A university soil-science group wants a solar-powered field rover that carries a soil probe. It drives along the furrows of a potato field, stops, pushes the probe into the ground, logs the reading and moves on. Sampling by hand is slow and treads down the ridges. The group will build the rover for its own experiments, so students must be able to reach, change and repair everything.

The soil is tilled, wet at times and full of clods. The rover works outdoors in sun, dust, mud splash and light rain. It turns on the spot at the end of a row. The probe must come off for washing without tools. Anyone walking beside the rover must be able to stop all motion at once.

The group has a university workshop with saws, drills, a lathe, a mill, welding gear and printers. Local firms offer sheet work, casting, moulding, powder printing, coating and circuit boards.

| Need | Target or limit |
|---|---|
| Number built | 1 a year |
| Mass | at most 20 kg |
| Width when driving, probe gear included | at most 500 mm |
| Height for transport, solar surface level | at most 800 mm |
| Ground clearance | at least 50 mm |
| Speed; slope in loose soil | at least 0.35 m/s; 10° |
| Probe force, in and out | 20 N |
| Probe depth | at least 40 mm |
| Probing spots | 50 mm to each side of centre, pins in line with the furrow or across it |
| Running time without sun | 7 h |
| Solar yield, 5 h of full sun | at least 100 Wh a day |
| Solar surface, set by hand | at least 30° forward and back |
| Stop control above ground | at least 600 mm, always |
| Probe (given) | 56 x 45 x 15 mm, three 50 mm pins, 80 g; later ones up to 150 g heavier |
| Instruments (given) | computer, holes 58 x 49; camera, holes 30 x 30; 74 mm lidar |

The designer's answer:

**Getting along the furrow**

I size everything at the 20 kg limit, which is 196 N. On a 10° slope the weight pulls back with 34 N. Loose soil adds perhaps 0.2 of the load, 39 N, so the rover needs 73 N of push. If soil gives a grip of 0.4, two driven wheels carrying half the weight can push 39 N, and four can push 77 N. Two driven wheels and castors are out. Tracks would grip better, but they pack with mud and need tensioning. I take four driven wheels on stock 2.50-4 pneumatic tyres, 206 mm across.

Steering every wheel would add four pivots and four actuators. With a wheelbase of 304 mm and a track of 306 mm, I let the rover turn by running its sides at different speeds. At a sideways friction of 0.6, four wheels resist with 4 x 29 N x 0.152 m = 18 N m. That takes 29 N at each tyre, or 3.0 N m, and rolling adds 1.0 N m. A 12 V worm gearmotor gives 2.5 N m continuously and 6 N m at peak. Climbing takes 73 / 4 x 0.103 = 1.9 N m, so the motor climbs within its rating and turns on its short-time torque. At 40 rpm the speed is 0.43 m/s. The worm holds the rover on a slope, so I fit no brake.

The gearbox should not carry the wheel. If two wheels take all the weight, each bears 98 N, with 59 N sideways in a turn. Each stub axle runs in two 6001 bearings with centres 20 mm apart. The outer one sees 98 x 37 / 20 + 59 x 103 / 20 = 485 N, well inside its static rating of over 2 kN. The motor's 12 mm shaft floats in the axle's 12.2 mm socket, and a 4 mm cross pin drives it. At 6 N m each end of the pin shears 500 N, or 40 MPa. The axle is stainless 303; the bearing housing and the hub are turned from 6061.

Each drive hangs from a bent 4 mm plate under the frame. A printed cup keeps mud off the gear head and drains at its lowest point. A threaded rod joins the two cups of an axle. The front rod also carries an amber acrylic strip.

**A frame that can be drilled on a bench**

For one rover a year, a welded frame needs a jig and straightening, and it can't be altered. I rivet 25 x 3 mm aluminium angle and flat bar, sawn and drilled. A 3 g jolt puts 294 N on the middle of each bottom rail, which bends it with 294 x 0.304 / 4 = 22 N m. A cable hole weakens that very section to about 404 mm³, so the stress is 55 MPa, against a yield of about 170 for 6063-T6. The bottom rails run on ahead of the uprights as a shelf for the battery and the probing gear.

**Pushing the probe in**

A vertical slide would push straight, but it needs a cross slide for the side spots and a turntable for the pins. An arm does all three with hobby servos and brackets bent from 2 to 4 mm sheet. Its joints are swing, shoulder, elbow, wrist pitch, wrist roll and claw. The links are 104 and 98 mm long.

I probe 115 mm ahead of the shoulder. There 20 N asks 2.3 N m, and the arm's own weight takes off about 0.5, leaving 1.8 N m. Held out level with a sensor 150 g heavier, the arm asks about 1.8 N m too. A servo should work at no more than 40% of stall, so the shoulder gets a 50 kg cm unit, good for 1.95 N m. At first contact the elbow stands 67 mm behind the probe: 1.34 N m less about 0.25 of weight is 1.1, against 1.25 for a 32 kg cm unit. The wrist has a 30 mm lever and needs 0.6 N m, which is its whole rating. Pulling out reverses the sign of the weight, so the shoulder briefly gives 2.8 of its 4.9 N m stall torque.

The push also tilts the swing joint. A bracket therefore spans the base servo, with the horn at one end and a small bearing at the other, so that the spline doesn't carry the moment alone. The three pitch joints are held at both sides in the same way.

The probe sits in a printed collar that slides onto a tongue of the claw plate. The tongue takes the thrust, and two fingers hook over the collar's 45° corners. A 20 N pull tries to open the claw with about 0.19 N m; its servo holds 0.45. With the claw open, a hand draws the probe off.

**Energy and the roof**

I estimate an average of 60 W, so 7 h takes 420 Wh. A 20 Ah pack at the front and a 10 Ah reserve in the lower case, both 14.8 V, hold 444 Wh. A selector takes one or the other, never both. Motors at their 5 A limits and servos at full load draw (240 + 90) / 14.8 = 22 A, or 28 A at 12 V, behind a 30 A fuse.

A 530 x 340 mm module has 0.143 m² of cells. At 21% that is 30 W, or 150 Wh in 5 h. It pivots between two posts bent from one 4 mm strip, with wing nuts for friction. Screw heads meet the posts at 40°. The posts are tall enough that the stop box under the module's rear edge clears the rear plate by about 13 mm at full tilt.

**Electronics that students can reach**

One deep box would bury the lower boards. I stack four nylon tiers, 200 x 306 mm, powder-printed because moulds make no sense for one set. The lowest holds the motor drivers, the converters and the interface board. The computer sits on a tray in the third and lifts out through the roof. Two gasketed lids meet under the yoke, and each slides out from beneath it. The lower case is a drawer that pulls out to the rear with the reserve pack, charge controller and switchgear. A leaning rear plate shields the vents.

The stop button drops a contactor that feeds motors and servos, and it stays open until a reset button is pressed. The computer stays on. One keyed plug parts the arm's leads from the body. The module's leads hang in a loop below its pivot, so that tilting doesn't pull them.

**Putting it together**

Cross bars and bottom rails come first, then the two axle sets, the side frames and the yoke. The stack slides in from the front, before the battery and the arm block the way. Then come the rear plate, the floor pan, the drawer, the battery and the arm. The leads are plugged in before the tray and lids close the stack. Module and wheels go on last.

**Check against the brief**

- One a year: met, with no moulds or dies of its own.
- Mass: to be weighed; the budget is 16 kg.
- Width: met, 410 mm over the axle ends with the arm swung ahead. Turned aside, the arm sticks out past the wheels, so the controller must bring it forward before driving.
- Transport height: met, 687 mm.
- Ground clearance: met, 60 mm under the amber strip and 62 under the cups.
- Turning on the spot: to be tested in loose soil. The motors' peak torque suffices. At 0.4 both ways a spinning tyre grips with 20 N in all, straight against its slip. At 24° to the wheel that gives 18 N ahead and 8 N of drag sideways; rolling takes 10 of the 18, and the 8 left balance the drag, as wheelbase and track are nearly equal. So the rover turns, but its tyres run about three times as fast as the ground and may dig in.
- Speed: met, 0.43 m/s. Slope: the torque suffices; grip, 77 N against 73, is to be tested.
- Force: met by calculation while the three pins share it, in at rated torque and out on short-time torque, with nothing to spare at the wrist. With the pins in line with the furrow, a clod under the front pin alone puts all three pitch joints above their ratings; the wrist then needs 20 N x 45 mm = 0.9 N m, on short-time torque.
- Depth: met, 48 mm. Side spots: met; 60° of swing takes the probe 100 mm to the left and 116 to the right. Pin direction: met, as the roll joint turns 90° each way.
- Running time: 7.4 h at 60 W; the draw is to be tested.
- Solar yield: 150 Wh before losses; to be tested.
- Tilt: met, 40° each way.
- Stop height: missed. It is 657 mm with the module level, but falls below 600 beyond about 12° rear-low, and to 480 at full tilt. The button must leave the module: one on each post, wired in series, stays above 600.
- Stopping all motion at once: met for the wheels, missed for the arm, which sags when its power goes, and for the lidar's head, which spins on with the computer. The swing and pitch joints need self-locking worm gears, and the shoulder a stronger motor, as 50 g more at both elbow and wrist would use up its spare 0.15 N m; the lidar needs its own 5 V converter behind the contactor.
- Light rain: to be tested for the body, missed for the arm, whose servos are unsealed. Every drive in the arm must be a sealed one.
- Probe off without tools: partly missed. It slides off by hand, but its lead is tied into the arm's bundle, so it must be washed at the rover. The lead needs a sealed plug at the collar.
- Given probe and instruments: they fit. A sensor 150 g heavier takes about 1.8 of the shoulder's 1.95 N m, before the worm gears' weight; the stronger shoulder is to be tested with it.

I accept some weak spots, but not the arm's sag or the tipping. Without power the arm sags, also after a stop. The controller must end the shoulder's travel at 110° pointing ahead and at 95° part-way aside, short of the battery box, and must keep the pins below the module. The stop button latches at 11 N, but I estimate that a steady push of 36 N there could tip the rover. The new buttons must face up, so that a hand presses it onto its wheels. The rear plate hides about 57° behind from the lidar. The module sways visibly on its slim posts.

To the buyer: the model that follows has none of these changes yet. I won't release the rover until all of them are in.

design.py (build123d, millimetres) builds the pieces and their assembly, and ends with product, the parts list, where each made piece names the folder of its shop programs. Its other words: bodies: what moves as one, the first standing still; joins: how the copies of a body hold; joints: a tree, each at 0 in the pose drawn; after: joints that move first; holds_by: the pair that keeps a setting, or hand, or load; stops: copies that meet at the end of a range; loops: pins that close a linkage; couples: gears, screws, belts and cables; rolls: how it runs on the floor; cables: drawn only; order: each copy with the way it comes from, and how far; show: about six seconds of the product at work; comes_out: pulls right out; along: threaded on before the wire is fixed; digs: goes into the ground; yearly: how many are made in a year; spec: the ratings, loads, sizes and flows of such a product; drives: what moves each axis; tools: tool points with their payload; tolerances: datums, sizes and fits that matter, by piece. Part 1 of 4:

FILE: design.py
"""Solar field rover for potato furrows: four driven wheels, a six-servo arm with a soil probe, a tilting solar module."""

import math

from build123d import *


# ---------------------------------------------------------------- sizes: frame (the front is -y)
BAR, BAR_T = 25, 3  # angle and flat bar
RAIL_X = 104  # outer face of the rails; the uprights lie outside it
FRAME_END = 153
BASE_Z, MID_Z, TOP_Z = 148, 259, 400
RAIL_REAR = FRAME_END - BAR_T
SHELF_FRONT, MID_FRONT, TOP_FRONT = -249, -180, -156
UPRIGHT_Y = FRAME_END - BAR / 2
RIVET_X = RAIL_X - BAR / 2
RIVET_ZS = (BASE_Z + BAR / 2, MID_Z - BAR / 2, TOP_Z - BAR / 2)
RIVET_HOLE, M3_HOLE, M4_HOLE, M5_HOLE, M6_HOLE = 4.1, 3.2, 4.5, 5.5, 6.6
PILOT, FINE_PILOT = 2.3, 1.8  # for tapping screws 2.9 and 2.2
SHELF_BAR_Y, BATTERY_BAR_Y = SHELF_FRONT + BAR / 2, -203
FLOOR_BAR_YS = (-137, 97)
DECK_Z = BASE_Z + 2 * BAR_T  # top of the cross bars
SHEET, SHEET_R = 2, 2  # aluminium sheet and its inside bend radius
GROMMET_HOLE, GROMMET_BORE = 14, 10
MOTOR_LEAD_AT = (90, -20)  # grommet in each bottom rail

# ---------------------------------------------------------------- sizes: wheel drives (stations run outward from the centre line)
TYRE_D, TYRE_W, TREAD_BLOCKS = 206, 58, 44
AXLE_Z, AXLE_YS, WHEEL_X = TYRE_D / 2, (-172, 132), 153
RIM_T, RIM_R, RIM_SEAT, RIM_LIP = 1.5, 4, 50.5, 62  # 4 inch bead seat
RIM_BOLTS, VALVE_AT, VALVE_NOTCH = 36, 46, (12, 5)
RIM_WASHER = (6.4, 18, 1.6)  # holds the rim's web against the tyre's pressure
TUBE_R, STEM_AT, STEM_KNEE, STEM_L, STEM_LEAN = 22.5, 44.5, 8, 24, 25  # inner tube; its valve leans toward the axle, clear of the rim for a pump's chuck
VALVE_THREAD = (7.7, 10)  # Schrader 8V1
HANGER_X, HANGER_T, HANGER_R, HANGER_NECK, HANGER_FOOT = 108, 4, 6, 48, 30
HANGER_SCREW_X, HANGER_SCREW_PITCH, HANGER_NUT_HOLE = 90, 22, 6.4  # for M5 clinch nuts
COVER_D, COVER_X, COVER_WALL = 82, 57, 3
COVER_SCREW_R, COVER_SCREW_ANGLES, COVER_BOSS_D = 35.5, (205, 270, 335), 8
DRAIN_W, DRAIN_L = 6, 42  # a slot on each side of the cup's lowest boss
MOTOR_SCREW_R, MOTOR_SCREW_ANGLES = 24, (30, 150, 270)
WORM_OFFSET, WORM_DEPTH, MOTOR_REACH = 22, 23, 128
BEARING_BORE, BEARING_D, BEARING_W, BEARING_GAP = 12, 28, 8, 12  # 6001, sealed on both sides
BEARING_PRESS = 0.01  # interference of both rings
BEARING_X = HANGER_X + HANGER_T
BEARING_SPAN = 2 * BEARING_W + BEARING_GAP
HOUSING_D, HOUSING_FLANGE_D, HOUSING_FLANGE_T, HOUSING_L = 36, 60, 5, 31.5
SPIGOT_D, SPIGOT_L, LIP_D = 34, 2.5, 24
CIRCLIP_D, CIRCLIP_T, CIRCLIP_GROOVE = 29.4, 1.2, 1.3  # DIN 472 for a 28 bore
SOCKET_D, SOCKET_L, SOCKET_DEPTH, AXLE_SHOULDER_D = 20, 13, 10, 17  # the shoulder meets only the bearing's inner ring
MOTOR_SHAFT_D, MOTOR_SHAFT_FLAT, MOTOR_SHAFT_END = 12, 5, 0.5  # its flat from the axis, and its end past the gearmotor's feet
SOCKET_BORE = MOTOR_SHAFT_D + 0.2  # the motor's shaft floats in it, and the cross pin drives
CROSS_PIN, CROSS_PIN_AT, CROSS_PIN_FLAT = (4, 18), -8, 9  # stainless dowel ISO 2338 m6, flush with a flat on the socket
CROSS_PIN_SEAT, CROSS_PIN_HOLE = 3.98, 4.1  # pressed into the socket's reamed walls, free in the motor's shaft
HUB_D, HUB_T, HUB_BOSS_D, HUB_NOSE_D, HUB_L = 86, 5, 36, 17, 32
HUB_X = BEARING_X + BEARING_SPAN
HUB_FACE = WHEEL_X - RIM_T - HUB_X
AXLE_SEAT_L, AXLE_L, AXLE_THREAD, AXLE_SLIP_D = 59, 93, 10, 11.97
KEY_W, KEY_L, KEY_AT, KEY_DEPTH = 4, 16, 44, 2.5  # DIN 6885 A
TIE_ROD_L = 142
TIE_NUT_H, TIE_WASHER, STAY = 4, (8.4, 24, 2), (30, 86, 3)

# ---------------------------------------------------------------- sizes: lower case and batteries
CASE_W, CASE_YS, CASE_H, CASE_WALL = 155, (-158, 147), 80, 3
PAN_T = 1.5
CASE_Z = DECK_Z + PAN_T
PAN_W, PAN_H, CASE_LID_H = 161, 28, 16
CASE_SCREWS = [(x, y) for x in (-50, 50) for y in FLOOR_BAR_YS]
PAN_STUDS, STUD_HOLE = [(x, y) for x in (-25, 25) for y in FLOOR_BAR_YS], 4  # flush clinch studs M4
GUIDE_Y, GUIDE_D, DRAWER_TRAVEL = -112, 5, 188  # a shoulder screw in a slot of the pan holds the drawer down and stops it
PULL = (76, 26, 5)
CASE_LID_SETBACK, CASE_HOOK = 3.5, (100, 9, 2.5)  # the lid's front edge slides under a lip
CASE_LID_SCREWS = [(x, CASE_YS[1] - 6.5) for x in (-71, 71)]
CASE_LID_LEADS = [(-58, 118), (58, 118), (58, 94)]
PACK, RESERVE = (104, 92, 72), (104, 50, 72)  # 4S4P and 4S2P of 21700 cells
RESERVE_Y, FOAM = -78, (80, 44, 7)
BOSS_H = 7  # under every board and module
CHARGER_AT, BUS_AT, RELAY_AT = (0, 10), (22, 72), (-44, 68)
SELECTOR_X, FUSE_XS, SWITCH_X, CONTROLS_Z = -48, (-16, 10), 42, 183  # on the rear wall
PANEL_HOLE, POWER_LEAD_D = 12.4, 3.5  # for M12 bushes; 4 mm2 wire
LOOM_D, LOOM_HOLE = 14, 20
CASE_LOOM, TIER_LOOM = (22, 218), (40, 277)  # x and z on the rear walls
BOX, BOX_X, BOX_Y, BOX_Z, BOX_WALL, BOX_FLOOR = (130, 81, 108), 5, -200.5, 198, 3, 8
BOX_SEAT = 3  # left under the heads of the legs' screws
BOX_POSTS = [(x, y) for x in (-57.5, 57.5) for y in (-34.5, 34.5)]
BOX_EAR, BOX_EAR_PLAY, BOX_SCREW_Z = (9, 18, 24), 0.2, 16  # one screw in each side holds the hood, above the tyres
BOX_LEAD, BOX_LEAD_HOLE = (57, 20.5), (10, 19)  # the pack's XT60 passes through
LEG_XS, LEG_T, LEG_R, LEG_FOOT, LEG_HOLE = (-48, 58), 3, 4, 26, 17

# ---------------------------------------------------------------- sizes: housing tiers (y from the middle of the frame, z from each tier's underside)
TIER_W, TIER_YS, TIER_H, TIER_WALL = 200, (TOP_FRONT, RAIL_REAR), 34.4, 3
TIER_ZS = [MID_Z + k * TIER_H for k in range(4)]
TOP_TIER_H = TIER_H - 1  # the stack slides in under the top rails
LIP_H, SKIRT_T, LIP_PLAY, LIP_SETBACK = 3, 1.3, 0.5, 0.9  # the tiers are screwed at the rear, so the front lip has more room
TIES = [(x, y) for x in (-91, 91) for y in (-128, 122)]
TIE_SEAT, TIE_HOLE, TIE_TUBE = 11, 5.5, 14
REAR_SCREW_X, REAR_SCREW_ZS = 92, (276, 345, 374)
REAR_SCREW_HOLES, WASHER_M4 = (M5_HOLE, M6_HOLE, M6_HOLE), (4.3, 9, 0.8)  # wide for M4, as the tiers' heights add up
VENT_Z, VENT_H, VENT_FILTER = 18, 16, (120, 22, 0.5)
TRAY, TRAY_Y, TRAY_Z = (136, 102, 3), -79, 8.5  # under the computer
TRAY_SCREWS = [(x, y) for x in (-62, 62) for y in (-118, -70)]
BOARD, BOARD_AT, BOARD_HOLES = (100, 70, 1.6), (-12, -112), (90, 60)
SERVO_HEADERS = [(x, -22) for x in range(-20, 36, 11)]  # on the board
PROBE_PLUG, POWER_TERMINAL, USB_SOCKET, DRIVER_PLUGS = (-40, -16), (44, -8), (-48, 15), [(10, 28), (33, 28)]  # on the board
DRIVER_ATS, DRIVER_HOLES = [(-42, -15), (42, -15)], (45, 67)
CONVERTER_ATS, CONVERTER_HOLES = [(-5, 58), (-36, 118)], 54
STRIP_AT, STRIP_HOLES = (40, 100), 48
COMPUTER_AT, COMPUTER_HOLES, RADIO_AT, RADIO_HOLES = (-22, -98), (58, 49), (-15, -45), 44
ARM_LEAD_AT, DRIVE_LEAD_AT = (60, -138), (62, 84)  # grommets in the lowest floor
CAMERA_X, CAMERA_Z, CAMERA_HOLES, HOLDER = -80, 337, 30, (41, 42, 3)
RIBBON_W = 16
HOLDER_SCREWS = [(-7, 9), (7, 9)]
LIDAR_Y, LIDAR_D, LIDAR_H, PEDESTAL_D, PEDESTAL_H, PEDESTAL_FLOOR = -54, 74, 21, 84, 17, 2
LIDAR_SCREW_R = 26
LIDAR_LEAD_AT = (-60, 103)

# ---------------------------------------------------------------- sizes: solar module and rear plate
PANEL_W, PANEL_L, PANEL_T, PANEL_TILT = 340, 530, 17, 9.3
PANEL_WALL, PANEL_LIP, PANEL_PIVOT, LAMINATE_Z = 1.5, 8, 5.5, 10.9
BACKSHEET_T, CELL_T, GLASS_T, SEAL_T = 0.7, 0.3, 3.2, 1
FRICTION_WASHER, PIVOT_WASHER, WAVE_WASHER = (5.3, 25, 1), (5.3, 10, 1), (5.3, 10, 0.5)
CELL, CELL_PITCH, CELL_CORNER, CELL_ROWS, CELL_COLUMNS = (76.5, 52), (79, 54), 6, 9, 4
JUNCTION, JUNCTION_Y = (50, 70, 16), -197
YOKE_Y, YOKE_H, YOKE_T, YOKE_R = 2, 274, 4, 6
YOKE_INSIDE = PANEL_W / 2 + 1
LID_W, LID_T, LID_PLAY, LID_LEDGE = 156, 3, 0.5, 6  # the width is the rebate's
GASKET, GASKET_ROOM, GUTTER = 4, 2.8, 1.5  # square sponge tape, squeezed by 30%, with a gutter round it
LID_YS = {"front": (-148, YOKE_Y), "rear": (YOKE_Y, 142)}  # the seam lies under the yoke
LID_SCREWS = {end: [(x, y) for x in (-67.5, 67.5) for y in ys] for end, ys in (("front", (-137.5, -22)), ("rear", (26, 131.5)))}
COUNTERSINK = 6.72  # ISO 10642 M3
PANEL_PIVOT_HOLE = 5.1  # close on its M5 bolt, as play there lets the module tilt past its stops
TILT_STOP_Y, TILT_STOP_HEAD = 20, 5.5  # two screw heads meet each post
TILT_LIMIT = math.degrees(math.acos((BAR + TILT_STOP_HEAD) / 2 / TILT_STOP_Y))
STOP_BOX, STOP_BOX_WALL, STOP_BOX_EAR, STOP_BOX_PITCH = (72, 52, 25), 3, (98, 10), 86
STOP_X, RESET_X, STOP_Z, STOP_LEAD_Y = -11, 20, -11, -38  # in the stop box
STOP_BUSH, STOP_DEPTH, STOP_HOLE = 16, 28, 16.3  # the stop button, and its IEC 60947 panel hole
HANK_X, HANK_YS, POST_TIE_ZS = 135, (80, 135, 190), (440, 590)  # clips and ties
SLACK_FROM, SLACK_ZS = 68, (651, 618, 605)  # the leads hang in a loop under the module's pivot, which gives it its whole tilt
PLATE, PLATE_X, PLATE_TOP, PLATE_LEAN = (256, 210, 3), 30, (168, 473), 14
PLATE_SCREW_DROPS = (110, 120)  # down the plate from its top edge
PLATE_CORNER = (30, 78)  # cut off at the lower right
BRACKET_W, BRACKET_ZS, BRACKET_FOOT = 16, (336, 384), 5

# ---------------------------------------------------------------- sizes: arm
SERVO_L, SERVO_W, SERVO_H, SERVO_SHAFT = 40, 20, 37, 10  # standard-size servo; the shaft lies 10 from the middle
EAR_ZS, EAR_HOLES, HORN_Z, HORN_CIRCLE = (27, 29.7), (49, 10), 44.5, 14
SPLINE_D, SPLINE_TEETH, SPLINE_TOP = 5.9, 25, 42
HOLDER_L, HOLDER_BACK, HOLDER_WALL_Z, HOLDER_PATTERN_Z, HOLDER_PATTERN_PITCH = 58, 15, -4, 11.5, 17
U_REACH, U_INSIDE, U_W = 52, 50, 25
ARM_PLANE = HORN_Z - U_INSIDE / 2  # the links' middle plane, above a servo's bottom
PATTERN_SHIFT = ARM_PLANE - HOLDER_PATTERN_Z
IDLER_D, IDLER_SEAT = 8, 7.99  # flanged bearing 3 x 8, and its reamed seat
PIVOT_NUT_HOLE, PIVOT_NUT_L = 4.2, 3  # an M3 clinch standoff, on whose flush steel head the bearing's inner ring is clamped
SEAT_WALL, SEAT_LIP, SEAT_PLAY = 2, 3.5, 0.3  # round the foot of the base servo
L_REACH, L_ZS = 46, (-19, 11)
UPPER_ARM, FOREARM = 2 * U_REACH, L_REACH + U_REACH
SWING_AT = (-13, -279, 178)  # bottom of the base servo, on its shaft
SWING_T, SWING_R, SWING_INSIDE, SWING_WEB_HOLES = 3, 4, 49, (3, 34)  # the swing bracket
SWING, SHOULDER, ELBOW, WRIST = 207, 13, -29, -22
FOOT_XS, FOOT_WALL_H = (-32, 38), 47
FOOT_T, FOOT_R, FOOT_TAIL_XS, FOOT_NUT_HOLE = 4, 6, (-20, 30), 5.4  # for M4 clinch nuts
FOOT_SCREW_XS = {SHELF_BAR_Y: (-23, 29), BATTERY_BAR_Y: (-11, 21)}
CLAW_DROP = 12.5  # from the roll axis to the claw plate
CLAW_GEAR_AT, CLAW_LINK_AT, CLAW_LINK, CLAW_LINK_W, CLAW_ANGLE, CLAW_OPENS = (22, 15), (44, 5.5), 26, 9, 30, 30
CLAW_MODULE, CLAW_TEETH, CLAW_BACKLASH = 2, 15, 0.2
CLAW_WASHER, CLAW_PIN_D, CLAW_PIN_HOLE, CLAW_SPACER = 1.8, 4, 4.2, 11
FINGER_Z = 2 * CLAW_WASHER + SHEET
KNUCKLE = (CLAW_GEAR_AT[0] + CLAW_LINK * math.cos(math.radians(CLAW_ANGLE)), CLAW_GEAR_AT[1] + CLAW_LINK * math.sin(math.radians(CLAW_ANGLE)))
LINK_SHIFT = (CLAW_LINK_AT[0] - CLAW_GEAR_AT[0], CLAW_LINK_AT[1] - CLAW_GEAR_AT[1])
PROBE, PROBE_AT, PROBE_PIN = (56, 45, 15), 76, 50
CLAMP_L, CLAMP_WALL, CLAMP_LUG, CLAMP_SCREW_XS = 28, 3, (11, 9), (5, 20)
TONGUE_W, TONGUE_END, TONGUE_PLAY, PROBE_SLIDES = 28, 100, 0.25, 40  # the probe's collar sits on a tongue of the claw plate
JAW_W, JAW_PLAY, HOOK, HOOK_L = 9, 0.6, 2.5, 5  # the fingers hook over the collar's 45 degree front corners
JAW_Y = PROBE[1] / 2 + CLAMP_WALL
BUNDLE_D, SERVO_LEAD_D, LIDAR_LEAD_D, STOP_LEAD_D, TIE_W, TIE_T = 10, 2.8, 6, 4, 2.5, 1
CLIP_BASE, CLIP_HEIGHT = (12, 19), 2.5
BUNDLE_AT = (8.5, -U_INSIDE / 2 - SHEET - BUNDLE_D / 2)  # where it is tied to a U bracket's leg
U_TIE_HOLES = (23, 38)
ARM_PLUG, ARM_PLUG_Y, ARM_PLUG_Z, STOP_PLUG, RAIL_CLIP_D = (22, 52), -188, 168, (10, 40), 8
PROBE_REACH, PROBE_DEPTH = 85, 48  # the wrist ahead of the shoulder, and the tips in the soil

CUT = Mode.SUBTRACT
STANDING = (Align.CENTER, Align.CENTER, Align.MIN)


# ---------------------------------------------------------------- features
def block(xs, ys, zs, mode=Mode.ADD):
    """A box between three pairs of faces."""
    with Locations((sum(xs) / 2, sum(ys) / 2, sum(zs) / 2)):
        Box(abs(xs[1] - xs[0]), abs(ys[1] - ys[0]), abs(zs[1] - zs[0]), mode=mode)


def bosses(spots, d, ends, axis="Z", mode=Mode.ADD):
    """Cylinders along an axis; a spot gives the two other coordinates, in the order x, y, z."""
    middle = sum(ends) / 2
    centres = [{"X": (middle, a, b), "Y": (a, middle, b), "Z": (a, b, middle)}[axis] for a, b in spots]
    with Locations(*centres):
        Cylinder(d / 2, abs(ends[1] - ends[0]), rotation={"X": (0, 90, 0), "Y": (90, 0, 0), "Z": (0, 0, 0)}[axis], mode=mode)


def holes(spots, d, ends, axis="Z"):
    bosses(spots, d, ends, axis, CUT)


def both(size):
    return -size / 2, size / 2


def grid(centre, across, along=0):
    """The corners of a rectangle, or the ends of a line."""
    return sorted({(centre[0] + x, centre[1] + y) for x in both(across) for y in both(along)})


def circle(radius, angles, centre=(0, 0)):
    return [(centre[0] + radius * math.cos(math.radians(a)), centre[1] + radius * math.sin(math.radians(a))) for a in angles]


def horn_holes(centre=(0, 0)):
    """The four M3 holes of a servo's disc horn, which every arm bracket repeats."""
    return circle(HORN_CIRCLE / 2, (45, 135, 225, 315), centre)


def outline(points, radius=0):
    """A sketch with straight sides, and rounded corners if a radius is given."""
    with BuildSketch() as sketch:
        with BuildLine():
            Polyline(*points, close=True)
        make_face()
        if radius:
            fillet(sketch.vertices(), radius)
    return sketch.sketch


def strip(points, t, r):
    """The section of a sheet, t thick, along a centre line that is bent at the inside radius r."""
    line = [Vector(*p) for p in points]
    ways = [(b - a).normalized() for a, b in zip(line, line[1:])]
    sides = [Vector(-w.Y, w.X) for w in ways]
    shifts = [s * (t / 2) for s in (sides[0], *((a + b) / (1 + a.dot(b)) for a, b in zip(sides, sides[1:])), sides[-1])]
    with BuildSketch() as section:
        add(outline([p - s for p, s in zip(line, shifts)] + [p + s for p, s in zip(line, shifts)][::-1]))
        for k in range(1, len(line) - 1):
            turn = math.copysign(1, ways[k - 1].cross(ways[k]).Z)
            for side, radius in ((turn, r), (-turn, r + t)):
                fillet(section.vertices().sort_by_distance(line[k] + shifts[k] * side)[0], radius)
    return section.sketch


def turned(profile, mode=Mode.ADD):
    """Revolves a list of (radius, z) about Z."""
    revolve(Plane.XZ * outline(profile), Axis.Z, mode=mode)


def screw_bosses(spots, floor, pilot=PILOT):
    """Bosses for tapping screws, on a floor whose top is given."""
    bosses(spots, 7, (floor, floor + BOSS_H))
    holes(spots, pilot, (floor - 1.5, floor + BOSS_H))


# ---------------------------------------------------------------- frame
def angle_bar(length, flat_holes, side_holes):
    """Angle along X with its corner on the axis. Holes are (x, distance from the corner, d), in the leg that lies flat and in the one that stands."""
    with BuildPart() as bar:
        extrude(Plane.YZ * outline([(0, 0), (BAR, 0), (BAR, BAR_T), (BAR_T, BAR_T), (BAR_T, BAR), (0, BAR)]), length, dir=(1, 0, 0))
        for x, y, d in flat_holes:
            holes([(x, y)], d, (0, BAR_T))
        for x, z, d in side_holes:
            holes([(x, z)], d, (0, BAR_T), "Y")
    return bar.part


def rail(front, flat_holes, from_rear):
    """A rail from its front end to the rear of the frame, with holes at (y, distance from the corner, d)."""
    along = lambda found: [(RAIL_REAR - y if from_rear else y - front, gauge, d) for y, gauge, d in found]
    return angle_bar(RAIL_REAR - front, along(flat_holes), along([(y, BAR / 2, RIVET_HOLE) for y in (-UPRIGHT_Y, UPRIGHT_Y)]))


BOTTOM_RAIL_HOLES = [
    *[(y, BAR / 2, RIVET_HOLE) for y in (SHELF_BAR_Y, BATTERY_BAR_Y, *FLOOR_BAR_YS)],
    *[(y + dy, RAIL_X - HANGER_SCREW_X, M5_HOLE) for y in AXLE_YS for dy in both(HANGER_SCREW_PITCH)],
    (MOTOR_LEAD_AT[1], RAIL_X - MOTOR_LEAD_AT[0], GROMMET_HOLE),
]


def make_left_bottom_rail():
    return rail(SHELF_FRONT, BOTTOM_RAIL_HOLES, False)


def make_right_bottom_rail():
    return rail(SHELF_FRONT, BOTTOM_RAIL_HOLES, True)


def make_left_middle_rail():
    return rail(MID_FRONT, [], True)


def make_right_middle_rail():
    return rail(MID_FRONT, [], False)


def make_left_top_rail():
    return rail(TOP_FRONT, [(YOKE_Y, BAR / 2, M4_HOLE)], True)


def make_right_top_rail():
    return rail(TOP_FRONT, [(YOKE_Y, BAR / 2, M4_HOLE)], False)


UPRIGHT_RIVETS = [(z - BASE_Z, BAR / 2, RIVET_HOLE) for z in RIVET_ZS]
UPRIGHT_SCREWS = [(z - BASE_Z, RAIL_X + BAR_T - REAR_SCREW_X, d) for z, d in zip(REAR_SCREW_ZS, REAR_SCREW_HOLES)]


def make_left_rear_upright():
    return angle_bar(TOP_Z - BASE_Z, UPRIGHT_SCREWS, UPRIGHT_RIVETS)


def make_right_rear_upright():
    return angle_bar(TOP_Z - BASE_Z, UPRIGHT_RIVETS, UPRIGHT_SCREWS)


def flat_bar(xs, rivets, screws=()):
    with BuildPart() as bar:
        block(xs, both(BAR), (0, BAR_T))
        holes([(x, 0) for x in rivets], RIVET_HOLE, (0, BAR_T))
        if screws:
            holes([(x, 0) for x in screws], M4_HOLE, (0, BAR_T))
    return bar.part


def make_front_upright():
    return flat_bar((0, TOP_Z - BASE_Z), [z - BASE_Z for z in RIVET_ZS])


def cross_bar(screws):
    return flat_bar(both(2 * (RAIL_X - BAR_T) - 1), both(2 * RIVET_X), screws)


def make_shelf_bar():
    return cross_bar(FOOT_SCREW_XS[SHELF_BAR_Y])


LEG_SCREW_XS = (LEG_XS[0] + LEG_HOLE, LEG_XS[1] - LEG_HOLE)


def make_battery_bar():
    return cross_bar(LEG_SCREW_XS + FOOT_SCREW_XS[BATTERY_BAR_Y])


def make_floor_bar():
    return cross_bar({x for x, y in CASE_SCREWS + PAN_STUDS})


def make_panel_yoke():
    """Both posts in one bent strip."""
    x, top = YOKE_INSIDE + YOKE_T / 2, YOKE_H + BAR / 2
    with BuildPart() as yoke:
        extrude(Plane.XZ * strip([(-x, top), (-x, YOKE_T / 2), (x, YOKE_T / 2), (x, top)], YOKE_T, YOKE_R), BAR / 2, both=True)
        with BuildSketch(Plane.YZ):
            with Locations((0, top)):
                Rectangle(BAR, BAR)
            with Locations((0, YOKE_H)):
                Circle(BAR / 2, mode=CUT)
        extrude(amount=PANEL_W, both=True, mode=CUT)
        holes([(0, YOKE_H)], M5_HOLE, both(2 * PANEL_W), "X")
        holes(grid((0, 0), 2 * RIVET_X), M4_HOLE + 0.5, (0, YOKE_T))
    return yoke.part


# ---------------------------------------------------------------- wheel drive (z runs outward along the axle, y up)
def make_drive_hanger():
    top = BASE_Z - AXLE_Z
    with BuildPart() as hanger:
        extrude(Plane.YZ * strip([(0, HANGER_T / 2), (top - HANGER_T / 2, HANGER_T / 2), (top - HANGER_T / 2, -HANGER_FOOT)], HANGER_T, HANGER_R), HANGER_NECK / 2, both=True)
        with BuildSketch():
            Circle(COVER_D / 2)
            with Locations((0, top)):
                Rectangle(HANGER_NECK, top, mode=CUT)
        extrude(amount=HANGER_T)
        holes([(0, 0)], SPIGOT_D + 0.2, (0, HANGER_T))
        holes(circle(MOTOR_SCREW_R, MOTOR_SCREW_ANGLES), M5_HOLE, (0, HANGER_T))
        holes(circle(COVER_SCREW_R, COVER_SCREW_ANGLES), 3.4, (0, HANGER_T))
        holes(grid((0, HANGER_SCREW_X - HANGER_X), HANGER_SCREW_PITCH), HANGER_NUT_HOLE, (top - HANGER_T, top), "Y")
    return hanger.part


def make_drive_cover():
    """Mud cup over the gear head; the worm passes through its sides, the tie rod through its floor."""
    depth = HANGER_X - COVER_X
    screws = circle(COVER_SCREW_R, COVER_SCREW_ANGLES)
    with BuildPart() as cover:
        Cylinder(COVER_D / 2, depth, align=STANDING)
        chamfer(cover.edges().group_by(Axis.Z)[0], 1.5)
        holes([(0, 0)], COVER_D - 2 * COVER_WALL, (COVER_WALL, depth))
        bosses(screws, COVER_BOSS_D, (COVER_WALL, depth))
        block(both(COVER_D), (WORM_OFFSET - 12.5, COVER_D), (depth - WORM_DEPTH - 13, depth), CUT)
        holes(screws, PILOT, (depth - 14, depth))
        holes([(0, 0)], 8.6, (0, COVER_WALL))
        with Locations(*[(x, -COVER_D / 2, COVER_WALL) for x in both(COVER_BOSS_D + DRAIN_W + 1)]):
            Box(DRAIN_W, 4 * COVER_WALL, DRAIN_L, align=STANDING, mode=CUT)
    return cover.part


def gearmotor(hand):
    """Worm gearmotor with its three feet on z = 0; the can points to hand * x."""
    worm = [(WORM_OFFSET, -WORM_DEPTH)]
    feet = circle(MOTOR_SCREW_R, MOTOR_SCREW_ANGLES)
    with BuildPart() as motor:
        bosses([(0, 0)], 60, (-36, -10))
        fillet(motor.edges().group_by(Axis.Z)[0], 3)
        bosses(feet, 10, (-11, 0))
        bosses(worm, 24, (-42 * hand, 46 * hand), "X")
        bosses(worm, 44, (45 * hand, 112 * hand), "X")
        bosses(worm, 36, (112 * hand, MOTOR_REACH * hand), "X")
        holes(feet, 5, (-10, 0))
        holes([(0, 0)], MOTOR_SHAFT_D + 0.1, (-30, -10))
    return motor.part


def make_gearmotor_a():
    return gearmotor(1)


def make_gearmotor_b():
    return gearmotor(-1)


def make_gearmotor_shaft():
    """Sold with its flat. The cross hole is marked through the fitted socket and drilled at assembly, so that the two line up."""
    with BuildPart() as shaft:
        bosses([(0, 0)], MOTOR_SHAFT_D - 0.02, (-30, MOTOR_SHAFT_END))
        chamfer(shaft.edges().group_by(Axis.Z)[-1], 0.5)
        block((MOTOR_SHAFT_FLAT, MOTOR_SHAFT_D), both(MOTOR_SHAFT_D), (-9, MOTOR_SHAFT_END), CUT)
        holes([(0, HANGER_T + CROSS_PIN_AT)], CROSS_PIN_HOLE, both(MOTOR_SHAFT_D), "X")
    return shaft.part


def make_bearing_housing():
    bore, groove = (BEARING_D - BEARING_PRESS) / 2, BEARING_SPAN + 0.1
    with BuildPart() as housing:
        turned([(LIP_D / 2, -SPIGOT_L), (SPIGOT_D / 2 - 0.5, -SPIGOT_L), (SPIGOT_D / 2, 0.5 - SPIGOT_L), (SPIGOT_D / 2, 0), (HOUSING_FLANGE_D / 2, 0),
                (HOUSING_FLANGE_D / 2, HOUSING_FLANGE_T), (HOUSING_D / 2, HOUSING_FLANGE_T), (HOUSING_D / 2, HOUSING_L - 0.5), (HOUSING_D / 2 - 0.5, HOUSING_L),
                (bore + 0.5, HOUSING_L), (bore, HOUSING_L - 0.5), (bore, 0), (LIP_D / 2, 0)])
        holes([(0, 0)], CIRCLIP_D, (groove, groove + CIRCLIP_GROOVE))
        holes(circle(MOTOR_SCREW_R, MOTOR_SCREW_ANGLES), M5_HOLE, (0, HOUSING_FLANGE_T))
    return housing.part


def sleeve(bore, outside, length):
    with BuildPart() as ring:
        Cylinder(outside / 2, length, align=STANDING)
        holes([(0, 0)], bore, (0, length))
    return ring.part


INNER_SPACER, OUTER_SPACER = (12.2, 16, BEARING_GAP), (24, 27.8, BEARING_GAP - 0.1)  # bore, outside and length; the axle nut clamps only the inner rings


def make_inner_spacer():
    return sleeve(*INNER_SPACER)


def make_outer_spacer():
    return sleeve(*OUTER_SPACER)


def make_stub_axle():
    """The shoulder against the inner bearing is z = 0."""
    seat, slip, thread = (BEARING_BORE + BEARING_PRESS) / 2, AXLE_SLIP_D / 2, AXLE_THREAD / 2
    socket, shoulder = SOCKET_D / 2, AXLE_SHOULDER_D / 2
    with BuildPart() as axle:
        turned([(0, -SOCKET_L), (socket - 0.5, -SOCKET_L), (socket, 0.5 - SOCKET_L), (socket, shoulder - socket), (shoulder, 0), (seat, 0), (seat, BEARING_SPAN),
                (slip, BEARING_SPAN + 0.5), (slip, AXLE_SEAT_L - 1), (thread, AXLE_SEAT_L), (thread, AXLE_L - 1), (thread - 1, AXLE_L), (0, AXLE_L)])
        turned([(0, -SOCKET_L), (SOCKET_BORE / 2 + 0.4, -SOCKET_L), (SOCKET_BORE / 2, 0.4 - SOCKET_L), (SOCKET_BORE / 2, SOCKET_DEPTH - SOCKET_L), (0, SOCKET_DEPTH - SOCKET_L)], CUT)
        block((CROSS_PIN_FLAT, SOCKET_D), both(SOCKET_D), (-SOCKET_L, CROSS_PIN_AT + 4), CUT)
        holes([(0, CROSS_PIN_AT)], CROSS_PIN_SEAT, (-SOCKET_D, SOCKET_D), "X")
        with BuildSketch(Plane.YZ.offset(BEARING_BORE / 2 - KEY_DEPTH)):
            with Locations((0, KEY_AT)):
                SlotOverall(KEY_L, KEY_W, rotation=90)
        extrude(amount=KEY_W, mode=CUT)
    return axle.part


KEYWAY_TO = 7.8  # DIN 6885, from the axis
RIM_HOLES = circle(RIM_BOLTS, (45, 135, 225, 315))


def make_wheel_hub():
    """Its nose clamps the bearings' inner rings; the rim sits on the boss."""
    bore, boss = BEARING_BORE / 2, HUB_BOSS_D / 2
    with BuildPart() as hub:
        turned([(bore + 0.4, 0), (HUB_NOSE_D / 2, 0), (HUB_NOSE_D / 2, HUB_FACE - HUB_T), (HUB_D / 2, HUB_FACE - HUB_T), (HUB_D / 2, HUB_FACE),
                (boss, HUB_FACE), (boss, HUB_L - 2), (boss - 2, HUB_L), (bore, HUB_L), (bore, 0.4)])
        block((0, KEYWAY_TO), both(KEY_W), (0, HUB_L), CUT)
        holes(RIM_HOLES, M6_HOLE, (0, HUB_L))
    return hub.part


RIM_LINE = [(HUB_BOSS_D / 2 + 0.15, RIM_T / 2), (RIM_SEAT - RIM_T / 2, RIM_T / 2), (RIM_SEAT - RIM_T / 2, 23.8), (RIM_LIP, 26)]


def make_rim_half():
    """Half of a stock split rim; the valve lies in a notch at the split."""
    d, depth = VALVE_NOTCH
    with BuildPart() as rim:
        revolve(Plane.XZ * strip(RIM_LINE, RIM_T, RIM_R), Axis.Z)
        holes(RIM_HOLES, M6_HOLE, (0, RIM_T))
        holes([(VALVE_AT, 0)], d, (0, depth))
        with Locations((VALVE_AT, 0, depth)):
            Cone(d / 2, 0, 0.3 * d, align=STANDING, mode=CUT)
    return rim.part


def make_tyre():
    """2.50-4, with a centre rib and staggered wavy grooves."""
    crown, wide = TYRE_D / 2, TYRE_W / 2
    with BuildPart() as under:
        with BuildSketch(Plane.XZ):
            with BuildLine():
                ThreePointArc((crown - 6, 20), (crown - 3, 0), (crown - 6, -20))
                Polyline((crown - 6, -20), (92, -25.5), (86, -wide - 1), (60, -wide - 1), (60, wide + 1), (86, wide + 1), (92, 25.5), (crown - 6, 20))
            make_face()
        revolve(axis=Axis.Z)
    with BuildPart() as grooves:
        wave = [(0, 3.5), (0, 8), (2.6, 11.5), (2.6, 15), (0, 18.5), (0, wide + 0.5)]
        extrude(Plane.YZ.offset(84) * outline([(y - 1.2, z) for y, z in wave] + [(y + 1.2, z) for y, z in wave[::-1]]), 22, dir=(1, 0, 0))
        block((84, crown + 3), (5.8, 7.6), (22.5, wide + 0.5))
        add(under.part, mode=CUT)
    with BuildPart() as tyre:
        with BuildSketch(Plane.XZ):
            with BuildLine():
                ThreePointArc((crown - 3, 21), (crown, 0), (crown - 3, -21))
                ThreePointArc((90, 18), (95.8, 0), (90, -18))
                for s in (1, -1):
                    ThreePointArc((crown - 3, 21 * s), (97.8, 24.6 * s), (94, 26.8 * s))
                    ThreePointArc((94, 26.8 * s), (79, wide * s), (RIM_LIP, 25.1 * s))
                    Polyline((RIM_LIP, 25.1 * s), (55.5, 23.6 * s), (RIM_SEAT, 18.5 * s), (RIM_SEAT, 13 * s), (RIM_LIP, 20.5 * s))
                    ThreePointArc((RIM_LIP, 20.5 * s), (76, 23.5 * s), (90, 18 * s))
            make_face()
        revolve(axis=Axis.Z)
        pitch = 360 / TREAD_BLOCKS
        with Locations(*[Rot(0, 0, (k + 0.2 + side / 2) * pitch) * Rot(180 * side, 0, 0) for k in range(TREAD_BLOCKS) for side in (0, 1)]):
            add(grooves.part, mode=CUT)
    return tyre.part


VALVE = Pos(STEM_AT, 0, STEM_KNEE) * Rot(0, -STEM_LEAN, 0)


def make_inner_tube():
    stem = FilletPolyline((STEM_AT, 0, -1.2), VALVE.position, (VALVE * Pos(0, 0, STEM_L)).position, radius=10)
    with BuildPart() as tube:
        Torus(RIM_SEAT + TUBE_R, TUBE_R)
        bosses([(0, RIM_T)], 4.6, (STEM_AT, RIM_SEAT + 1), "X")
        sweep(Face(Wire.make_circle(3, Plane(stem @ 0))), stem)
        with Locations(VALVE * Pos(0, 0, STEM_L - VALVE_THREAD[1])):
            Cylinder(VALVE_THREAD[0] / 2, VALVE_THREAD[1], align=STANDING)
        Torus(RIM_SEAT + TUBE_R, TUBE_R - 1.2, mode=CUT)
        sweep(Face(Wire.make_circle(1.5, Plane(stem @ 0))), stem, mode=CUT)
        bosses([(STEM_AT, 0)], 4, (-1.2, 0))
        holes([(0, RIM_T)], 2.5, (STEM_AT, RIM_SEAT + 3), "X")
    return tube.part


def make_cable_stay():
    """Amber strip on the front tie rod."""
    w, h, t = STAY
    with BuildPart() as stay:
        with BuildSketch():
            RectangleRounded(w, h, 2)
            Circle(4.2, mode=CUT)
        extrude(amount=t)
    return stay.part


# ---------------------------------------------------------------- lower case and battery box
def channel(height, setback=0):
    x, front = PAN_W / 2 - PAN_T / 2, CASE_YS[0] + setback
    extrude(Plane.XZ.offset(-front) * strip([(-x, height), (-x, PAN_T / 2), (x, PAN_T / 2), (x, height)], PAN_T, PAN_T), CASE_YS[1] - front, dir=(0, 1, 0))


def make_floor_pan():
    with BuildPart() as pan:
        channel(PAN_H)
        holes(CASE_SCREWS, M4_HOLE + 0.5, (0, PAN_T))
        holes(PAN_STUDS, STUD_HOLE, (0, PAN_T))
        with BuildSketch():
            with Locations((0, GUIDE_Y + DRAWER_TRAVEL / 2 - 1)):
                SlotCenterToCenter(DRAWER_TRAVEL + 2, GUIDE_D + 0.8, rotation=90)
        extrude(amount=PAN_T, mode=CUT)
    return pan.part


def make_case_lid():
    """Drawn on its back, as it is bent."""
    with BuildPart() as lid:
        channel(CASE_LID_H, CASE_LID_SETBACK)
        holes(CASE_LID_SCREWS, 4, (0, PAN_T))
        holes([(-x, y) for x, y in CASE_LID_LEADS], GROMMET_HOLE, (0, PAN_T))
    return lid.part


CHARGER_HOLES, RELAY_HOLES = 100, 48
CASE_MODULE_SCREWS = [*grid(CHARGER_AT, CHARGER_HOLES), *grid(BUS_AT, STRIP_HOLES), *grid(RELAY_AT, 0, RELAY_HOLES)]
CASE_INSERTS = [*CASE_SCREWS, (0, GUIDE_Y)]


def make_lower_case():
    """A drawer for the reserve pack, the charge controller and the switchgear, which pulls out to the rear."""
    front, rear = CASE_YS
    wall, lip = (rear - CASE_WALL, rear), CASE_H + PAN_T + 0.3
    with BuildPart() as case:
        block(both(CASE_W), CASE_YS, (0, CASE_H))
        fillet(case.edges().filter_by(Axis.Z), 3)
        block(both(CASE_W - 2 * CASE_WALL), (front + CASE_WALL, rear - CASE_WALL), (CASE_WALL, CASE_H), CUT)
        block(both(CASE_W - 2 * CASE_WALL), (front + CASE_WALL, front + CASE_HOOK[1]), (CASE_H - CASE_WALL, CASE_H))
        block(both(CASE_HOOK[0]), (front, front + CASE_WALL), (CASE_H, lip))
        block(both(CASE_HOOK[0]), (front, front + CASE_HOOK[1]), (lip, lip + CASE_HOOK[2]))
        bosses(CASE_LID_SCREWS, 10, (CASE_WALL, CASE_H))
        holes(CASE_LID_SCREWS, 4, (CASE_H - 7, CASE_H))
        with BuildSketch(Plane.XY.offset(CASE_WALL)):
            with Locations((0, RESERVE_Y)):
                Rectangle(RESERVE[0] + 6, RESERVE[1] + 6)
                Rectangle(RESERVE[0] + 1, RESERVE[1] + 1, mode=CUT)
        extrude(amount=20)
        with BuildSketch(Plane.XY.offset(CASE_WALL)):  # the pull
            with Locations((0, rear)):
                RectangleRounded(PULL[0], 2 * PULL[1], 10)
                RectangleRounded(PULL[0] - 14, 2 * PULL[1] - 14, 4, mode=CUT)
                Rectangle(PULL[0], PULL[1], align=(Align.CENTER, Align.MAX), mode=CUT)
        extrude(amount=PULL[2])
        screw_bosses(CASE_MODULE_SCREWS, CASE_WALL)
        bosses(CASE_INSERTS, 11, (CASE_WALL, CASE_WALL + BOSS_H))
        holes(CASE_INSERTS, 5, (0, 8.5))  # for M4 inserts
        holes([(x, CONTROLS_Z - CASE_Z) for x in (SELECTOR_X, *FUSE_XS)], PANEL_HOLE, wall, "Y")
        block((SWITCH_X - 9.65, SWITCH_X + 9.65), wall, (CONTROLS_Z - CASE_Z - 6.5, CONTROLS_Z - CASE_Z + 6.5), CUT)
        holes([(CASE_LOOM[0], CASE_LOOM[1] - CASE_Z)], LOOM_HOLE + 0.4, wall, "Y")
    return case.part


def make_foam_pad():
    with BuildPart() as pad:
        with BuildSketch():
            RectangleRounded(FOAM[0], FOAM[1], 4)
        extrude(amount=FOAM[2])
    return pad.part


def make_battery_leg():
    height = BOX_Z - DECK_Z
    with BuildPart() as leg:
        extrude(Plane.XZ * strip([(LEG_FOOT, LEG_T / 2), (LEG_T / 2, LEG_T / 2), (LEG_T / 2, height - LEG_T / 2), (LEG_FOOT, height - LEG_T / 2)], LEG_T, LEG_R), BAR / 2, both=True)
        holes([(LEG_HOLE, 0)], M4_HOLE, (0, height))
    return leg.part


BOX_EAR_X = BOX[0] / 2 - BOX_WALL - BOX_EAR_PLAY


def make_battery_base():
    legs = [(x - BOX_X, BATTERY_BAR_Y - BOX_Y) for x in LEG_SCREW_XS]
    with BuildPart() as base:
        with BuildSketch():
            RectangleRounded(BOX[0], BOX[1], 2.5)
        extrude(amount=BOX_FLOOR)
        with Locations(*[(x, y, BOX_FLOOR) for x, y in legs]):
            CounterBoreHole(M4_HOLE / 2, 4.5, BOX_FLOOR - BOX_SEAT)
        for side in (-1, 1):
            block((side * (BOX_EAR_X - BOX_EAR[0]), side * BOX_EAR_X), both(BOX_EAR[1]), (BOX_FLOOR, BOX_EAR[2]))
        chamfer(base.edges().group_by(Axis.Z)[-1], 1)
        holes([(0, BOX_SCREW_Z)], 4, both(BOX[0]), "X")  # for M3 inserts
        with BuildSketch():
            with Locations(BOX_LEAD):
                RectangleRounded(*BOX_LEAD_HOLE, 1.5)
        extrude(amount=BOX_FLOOR, mode=CUT)
    return base.part


def make_battery_hood():
    height = BOX[2] - BOX_FLOOR
    with BuildPart() as hood:
        Box(BOX[0], BOX[1], height, align=STANDING)
        fillet(hood.edges().filter_by(Axis.Z) + hood.edges().group_by(Axis.Z)[-1], 2.5)
        Box(BOX[0] - 2 * BOX_WALL, BOX[1] - 2 * BOX_WALL, height - BOX_WALL, align=STANDING, mode=CUT)
        with Locations(*BOX_POSTS):  # corner posts locate the pack
            Box(10, 8, height - BOX_WALL, align=STANDING)
        with Locations(*[(x, y, 0) for x, y in grid((0, 0), 60, BOX[1] - 2 * BOX_WALL)]):  # ribs beside the pack
            Box(4, 2, height - BOX_WALL, align=STANDING)
        with Locations(*[Pos(side * BOX[0] / 2, 0, BOX_SCREW_Z - BOX_FLOOR) * Rot(0, side * 90, 0) for side in (-1, 1)]):
            CounterSinkHole(1.7, COUNTERSINK / 2, BOX_WALL, 90)
    return hood.part


# ---------------------------------------------------------------- housing tiers
def tier_ring(inset, inner_inset, zs, mode=Mode.ADD, setback=0):
    """A frame that follows the tiers' outline; its front may stand back."""
    front, rear = TIER_YS[0] + setback, TIER_YS[1]
    with BuildSketch(Plane.XY.offset(zs[0])) as ring:
        with Locations((0, (front + rear) / 2)):
            Rectangle(TIER_W - 2 * inset, rear - front - 2 * inset)
            Rectangle(TIER_W - 2 * inner_inset, rear - front - 2 * inner_inset, mode=CUT)
    extrude(ring.sketch, zs[1] - zs[0], mode=mode)


def tier_walls():
    """Walls with broken seam edges, tubes for the tie screws, and the lip that locates the next tier."""
    with BuildPart() as walls:
        block(both(TIER_W), TIER_YS, (0, TIER_H))
        chamfer(walls.edges(), 0.4)
        block(both(TIER_W - 2 * TIER_WALL), (TIER_YS[0] + TIER_WALL, TIER_YS[1] - TIER_WALL), (0, TIER_H), CUT)
        bosses(TIES, TIE_TUBE, (0, TIER_H))
        tier_ring(SKIRT_T + LIP_PLAY, TIER_WALL, (TIER_H - LIP_H, TIER_H + LIP_H), setback=LIP_SETBACK)
    return walls.part


def tier_rebate():
    tier_ring(SKIRT_T, TIER_WALL + LIP_PLAY, (0, LIP_H + LIP_PLAY), CUT)


def insert_bosses(spots, top):
    """Bosses for M3 inserts, hanging under a face."""
    bosses(spots, 9, (top - 8, top))
    holes(spots, 4, (top - 6.5, top))


def rear_inserts(z):
    """Corner blocks with seats for M4 inserts."""
    for side in (-1, 1):
        block((side * (REAR_SCREW_X - 6), side * (TIER_W / 2 - TIER_WALL)), (RAIL_REAR - 13, RAIL_REAR - TIER_WALL), (z - 6, z + 6))
    holes(grid((0, z), 2 * REAR_SCREW_X), 5, (RAIL_REAR - 10.5, RAIL_REAR), "Y")


def rear_vents():
    """Slots in the rear wall, under the rear plate, with a filter behind them"""
    with Locations(Pos(0, RAIL_REAR, VENT_Z)):
        with GridLocations(9, 0, 13, 1):
            Box(3, 2 * TIER_WALL, VENT_H, mode=CUT)


POWER_TIER_BOARD_SCREWS = [*grid(BOARD_AT, *BOARD_HOLES), *[p for at in DRIVER_ATS for p in grid(at, *DRIVER_HOLES)]]
POWER_TIER_MODULE_SCREWS = [*[p for at in CONVERTER_ATS for p in grid(at, CONVERTER_HOLES)], *grid(STRIP_AT, STRIP_HOLES)]


def make_power_tier():
    """The lowest tier: motor drivers, converters and the interface board."""
    with BuildPart() as tier:
        add(tier_walls())
        block(both(TIER_W - 2 * TIER_WALL), (TIER_YS[0] + TIER_WALL, TIER_YS[1] - TIER_WALL), (0, TIER_WALL))
        screw_bosses(POWER_TIER_BOARD_SCREWS + POWER_TIER_MODULE_SCREWS, TIER_WALL)
        rear_inserts(REAR_SCREW_ZS[0] - TIER_ZS[0])
        holes(TIES, TIE_HOLE, (0, TIER_H))
        holes(TIES, 10.4, (0, TIE_SEAT))
        holes([ARM_LEAD_AT], LOOM_HOLE, (0, TIER_WALL))
        holes(grid((0, DRIVE_LEAD_AT[1]), 2 * DRIVE_LEAD_AT[0]), GROMMET_HOLE, (0, TIER_WALL))
        holes([(TIER_LOOM[0], TIER_LOOM[1] - TIER_ZS[0])], LOOM_HOLE, (RAIL_REAR - TIER_WALL, RAIL_REAR), "Y")
    return tier.part


def make_spacer_tier():
    with BuildPart() as tier:
        add(tier_walls())
        tier_rebate()
        holes(TIES, TIE_HOLE, (0, TIER_H))
        rear_vents()
    return tier.part

def make_computer_tier():
    wall, (first, last) = TIER_YS[0], (TRAY_SCREWS[0], TRAY_SCREWS[-1])
    camera = [(CAMERA_X + x, CAMERA_Z + z - TIER_ZS[2]) for x, z in HOLDER_SCREWS]
    with BuildPart() as tier:
        add(tier_walls())
        for side in (-1, 1):  # ledges for the tray
            block((side * (last[0] - 6), side * (TIER_W / 2 - TIER_WALL)), (first[1] - 6, last[1] + 6), (TRAY_Z - 4, TRAY_Z))
        insert_bosses(TRAY_SCREWS, TRAY_Z)
        tier_rebate()
        rear_inserts(REAR_SCREW_ZS[1] - TIER_ZS[2])
        bosses(camera, 7, (wall + TIER_WALL, wall + 9), "Y")
        holes(camera, PILOT, (wall, wall + 8), "Y")
        holes(TIES, TIE_HOLE, (0, TIER_H))
        block((CAMERA_X - 9, CAMERA_X + 9), (wall, wall + 2 * TIER_WALL), (TIER_H - LIP_H, TIER_H + LIP_H), CUT)  # notch for the camera's ribbon
        rear_vents()
    return tier.part


TRAY_MODULE_SCREWS = grid(COMPUTER_AT, *COMPUTER_HOLES) + grid(RADIO_AT, RADIO_HOLES)


def make_computer_tray():
    """Lifts out through the front lid's opening, and lays the lowest tier open"""
    with BuildPart() as tray:
        with BuildSketch():
            with Locations((0, TRAY_Y)):
                RectangleRounded(TRAY[0], TRAY[1], 4)
        extrude(amount=TRAY[2])
        screw_bosses(TRAY_MODULE_SCREWS, TRAY[2], FINE_PILOT)
        holes(TRAY_SCREWS, 3.4, (0, TRAY[2]))
    return tray.part


def make_top_tier():
    """The lids lie flush in its rebate, on their gaskets and four bosses each. Its shoulders are stepped behind the front edge, clear of the heads under the top rails."""
    half, seat = TIER_W / 2, TOP_TIER_H - LID_T
    ledge, inside = seat - GASKET_ROOM, (TIER_YS[0] + TIER_WALL, TIER_YS[1] - TIER_WALL)
    stepped = lambda t: [(half - t, 0), (half - t, 19 - t), (half - 3.5 - t, 19 - t), (half - 3.5 - t, seat - t), (84, seat - t)]
    section = lambda side: outline(side + [(-x, z) for x, z in side[::-1]])
    with BuildPart() as tier:
        extrude(Plane.XZ.offset(-TIER_YS[0]) * section([*stepped(0), (84, TOP_TIER_H)]), TIER_YS[1] - TIER_YS[0], dir=(0, 1, 0))
        block(both(TIER_W), (TIER_YS[0], TIER_YS[0] + 8), (0, TOP_TIER_H))
        extrude(Plane.XZ.offset(-TIER_YS[0] - TIER_WALL) * section(stepped(TIER_WALL)[:-1]), TIER_YS[1] - TIER_YS[0] - 2 * TIER_WALL, dir=(0, 1, 0), mode=CUT)
        block(both(LID_W + 2 * TIER_WALL), inside, (ledge - TIER_WALL, seat))
        block(both(LID_W + 2 * TIER_WALL), (YOKE_Y - LID_LEDGE, YOKE_Y + LID_LEDGE), (ledge - 12, ledge))  # rib under the lids' seam
        for end, (front, rear) in LID_YS.items():
            block(both(LID_W), (front, rear), (ledge, TOP_TIER_H), CUT)
            block(both(LID_W - 2 * LID_LEDGE), (front + LID_LEDGE, rear - LID_LEDGE), (0, seat), CUT)
            for x, y in LID_SCREWS[end]:
                block((x, math.copysign(LID_W / 2, x)), (y - 5, y + 5), (seat - 8, ledge))
            insert_bosses(LID_SCREWS[end], seat)
        for side in (-1, 1):  # the gutter drains to the rear
            block((side * (LID_W / 2 - 5), side * LID_W / 2), (LID_YS["rear"][1], RAIL_REAR), (ledge, TOP_TIER_H), CUT)
        bosses(TIES, TIE_TUBE, (0, 17))
        tier_rebate()
        holes(TIES, 5, (0, 10.5))
        rear_inserts(REAR_SCREW_ZS[2] - TIER_ZS[3])
    return tier.part


LIDAR_SCREWS = circle(LIDAR_SCREW_R, (30, 150, 270))
FRONT_LID_HOLES = [(x, y + LIDAR_Y) for x, y in LIDAR_SCREWS]


def lid(end, spots, d):
    front, rear = LID_YS[end]
    with BuildPart() as sheet:
        block(both(LID_W - 2 * LID_PLAY), (front + LID_PLAY, rear - LID_PLAY), (0, LID_T))
        fillet(sheet.edges().filter_by(Axis.Z), 1.5)
        holes(spots, d, (0, LID_T))
        with Locations(*[(x, y, LID_T) for x, y in LID_SCREWS[end]]):
            CounterSinkHole(1.7, COUNTERSINK / 2, counter_sink_angle=90)
    return sheet.part


def make_front_lid():
    return lid("front", FRONT_LID_HOLES, 3.4)


def make_rear_lid():
    return lid("rear", [LIDAR_LEAD_AT], 12.3)


def make_lid_gasket(end):
    front, rear = LID_YS[end]
    with BuildPart() as gasket:
        with BuildSketch():
            with Locations((0, (front + rear) / 2)):
                Rectangle(LID_W - 2 * GUTTER, rear - front - 2 * GUTTER)
                Rectangle(LID_W - 2 * (GUTTER + GASKET), rear - front - 2 * (GUTTER + GASKET), mode=CUT)
        extrude(amount=GASKET)
    return gasket.part


def make_vent_filter():
    with BuildPart() as mesh:
        Box(*VENT_FILTER, align=STANDING)
    return mesh.part


def make_lidar_pedestal():
    with BuildPart() as pedestal:
        Cylinder(PEDESTAL_D / 2, PEDESTAL_H, align=STANDING)
        fillet(pedestal.edges().group_by(Axis.Z)[-1], 3)
        holes([(0, 0)], LIDAR_D - 1, (PEDESTAL_FLOOR, PEDESTAL_H))
        holes(LIDAR_SCREWS, 3.4, (0, PEDESTAL_FLOOR))
        block(both(8), (0, PEDESTAL_D), (6, PEDESTAL_H), CUT)  # for the lead
    return pedestal.part


def make_camera_holder():
    corners = grid((0, 0), CAMERA_HOLES, CAMERA_HOLES)
    with BuildPart() as holder:
        with BuildSketch():
            RectangleRounded(HOLDER[0], HOLDER[1], 2)
        extrude(amount=HOLDER[2])
        bosses(corners, 6, (0, 2 * HOLDER[2]))
        holes(corners, FINE_PILOT, (0, 2 * HOLDER[2]))
        holes(HOLDER_SCREWS, 3.4, (0, HOLDER[2]))
    return holder.part


def make_rear_plate():
    """Its top edge is y = 0."""
    right, left = PLATE_X - PLATE[0] / 2, PLATE_X + PLATE[0] / 2
    with BuildPart() as plate:
        with BuildSketch():
            add(outline([(right, 0), (right, PLATE_CORNER[1] - PLATE[1]), (right + PLATE_CORNER[0], -PLATE[1]), (left, -PLATE[1]), (left, 0)], 2))
            with Locations(*[p for drop in PLATE_SCREW_DROPS for p in grid((0, -drop), 2 * REAR_SCREW_X)]):
                Circle(1.8, mode=CUT)
        extrude(amount=PLATE[2])
    return plate.part


def make_plate_bracket():
    """A wedge between a rear upright and the rear plate."""
    lean = math.radians(PLATE_LEAN)
    face = lambda z: (PLATE_TOP[0] + (PLATE_TOP[1] - z) * math.tan(lean) - FRAME_END, z - BRACKET_ZS[0])
    screws = [(0, z - BRACKET_ZS[0]) for z in REAR_SCREW_ZS[1:]]
    with BuildPart() as bracket:
        extrude(Plane.YZ * outline([(0, 0), face(BRACKET_ZS[0]), face(BRACKET_ZS[1]), (0, BRACKET_ZS[1] - BRACKET_ZS[0])], 1.5), BRACKET_W / 2, both=True)
        holes(screws, M5_HOLE, (0, BRACKET_FOOT), "Y")
        holes(screws, WASHER_M4[1] + 1.5, (BRACKET_FOOT, 70), "Y")
        with Locations(*[Pos(0, *face(PLATE_TOP[1] - drop * math.cos(lean))) * Rot(PLATE_LEAN - 90, 0, 0) for drop in PLATE_SCREW_DROPS]):
            Hole(PILOT / 2, 9)
    return bracket.part


STOP_BOX_SCREWS = grid((0, PANEL_PIVOT), STOP_BOX_PITCH)


def make_stop_box():
    """Carries the stop and reset buttons; the module is its roof, and the module's lower rear edge the origin"""
    (wide, long, high), t = STOP_BOX, STOP_BOX_WALL
    with BuildPart() as box:
        block(both(wide), (-long, t), (-high, 0))
        fillet(box.edges().group_by(Axis.Z)[0] + box.edges().filter_by(Axis.Z).group_by(Axis.Y)[0], 2)
        block(both(wide - 2 * t), (t - long, 0), (t - high, 0), CUT)
        block(both(STOP_BOX_EAR[0]), (0, t), (0, STOP_BOX_EAR[1]))
        holes(STOP_BOX_SCREWS, 3.4, (0, t), "Y")
        holes([(STOP_X, STOP_Z)], STOP_HOLE, (0, t), "Y")
        holes([(RESET_X, STOP_Z)], PANEL_HOLE, (0, t), "Y")
        holes([(STOP_LEAD_Y, STOP_Z)], STOP_LEAD_D + 1, (0, wide), "X")
        holes([(0, t + 3 - long)], 4, (-high, 0))  # drain
    return box.part


def make_interface_board():
    with BuildPart() as board:
        with BuildSketch():
            RectangleRounded(BOARD[0], BOARD[1], 2)
            with GridLocations(*BOARD_HOLES, 2, 2):
                Circle(M3_HOLE / 2, mode=CUT)
        extrude(amount=BOARD[2])
    return board.part


# ---------------------------------------------------------------- arm brackets
def pattern(centres, ends, axis="Z", centre_hole=6):
    """The horn's hole pattern, with its centre hole."""
    holes([p for centre in centres for p in horn_holes(centre)], M3_HOLE, ends, axis)
    holes(centres, centre_hole, ends, axis)


def make_servo_holder():
    """A back plate, two tabs for the servo's ears and a wall for the idler pivot; drawn round the middle of the servo."""
    back, tab, wall = SHEET / 2 - HOLDER_BACK, EAR_ZS[0] - SHEET / 2, HOLDER_WALL_Z + SHEET / 2
    flat = (HOLDER_WALL_Z + SHEET + SHEET_R + 1, EAR_ZS[0] - SHEET - SHEET_R - 1)  # a relief beyond each bend
    with BuildPart() as holder:
        extrude(Plane.YZ * strip([(9, tab), (back, tab), (back, wall), (7, wall)], SHEET, SHEET_R), HOLDER_L / 2, both=True)
        block(both(SERVO_L + 1), (-HOLDER_BACK, 10), (flat[1], EAR_ZS[0]), CUT)
        for side in (-1, 1):
            block((side * 17, side * HOLDER_L), (-HOLDER_BACK, 10), (HOLDER_WALL_Z, flat[0]), CUT)
        fillet(holder.edges().filter_by(Axis.Z).filter_by_position(Axis.Y, 6, 8), 4)
        fillet(holder.edges().filter_by(Axis.Z).group_by(Axis.Y)[-1], 1.5)
        holes(grid((0, 0), *EAR_HOLES), M3_HOLE, (EAR_ZS[0] - SHEET, EAR_ZS[0]))
        holes(grid((0, 0), 2 * SERVO_SHAFT), PIVOT_NUT_HOLE, (HOLDER_WALL_Z, HOLDER_WALL_Z + SHEET))
        pattern([(k * HOLDER_PATTERN_PITCH, HOLDER_PATTERN_Z) for k in (-1, 0, 1)], (-HOLDER_BACK, SHEET - HOLDER_BACK), "Y")
    return holder.part
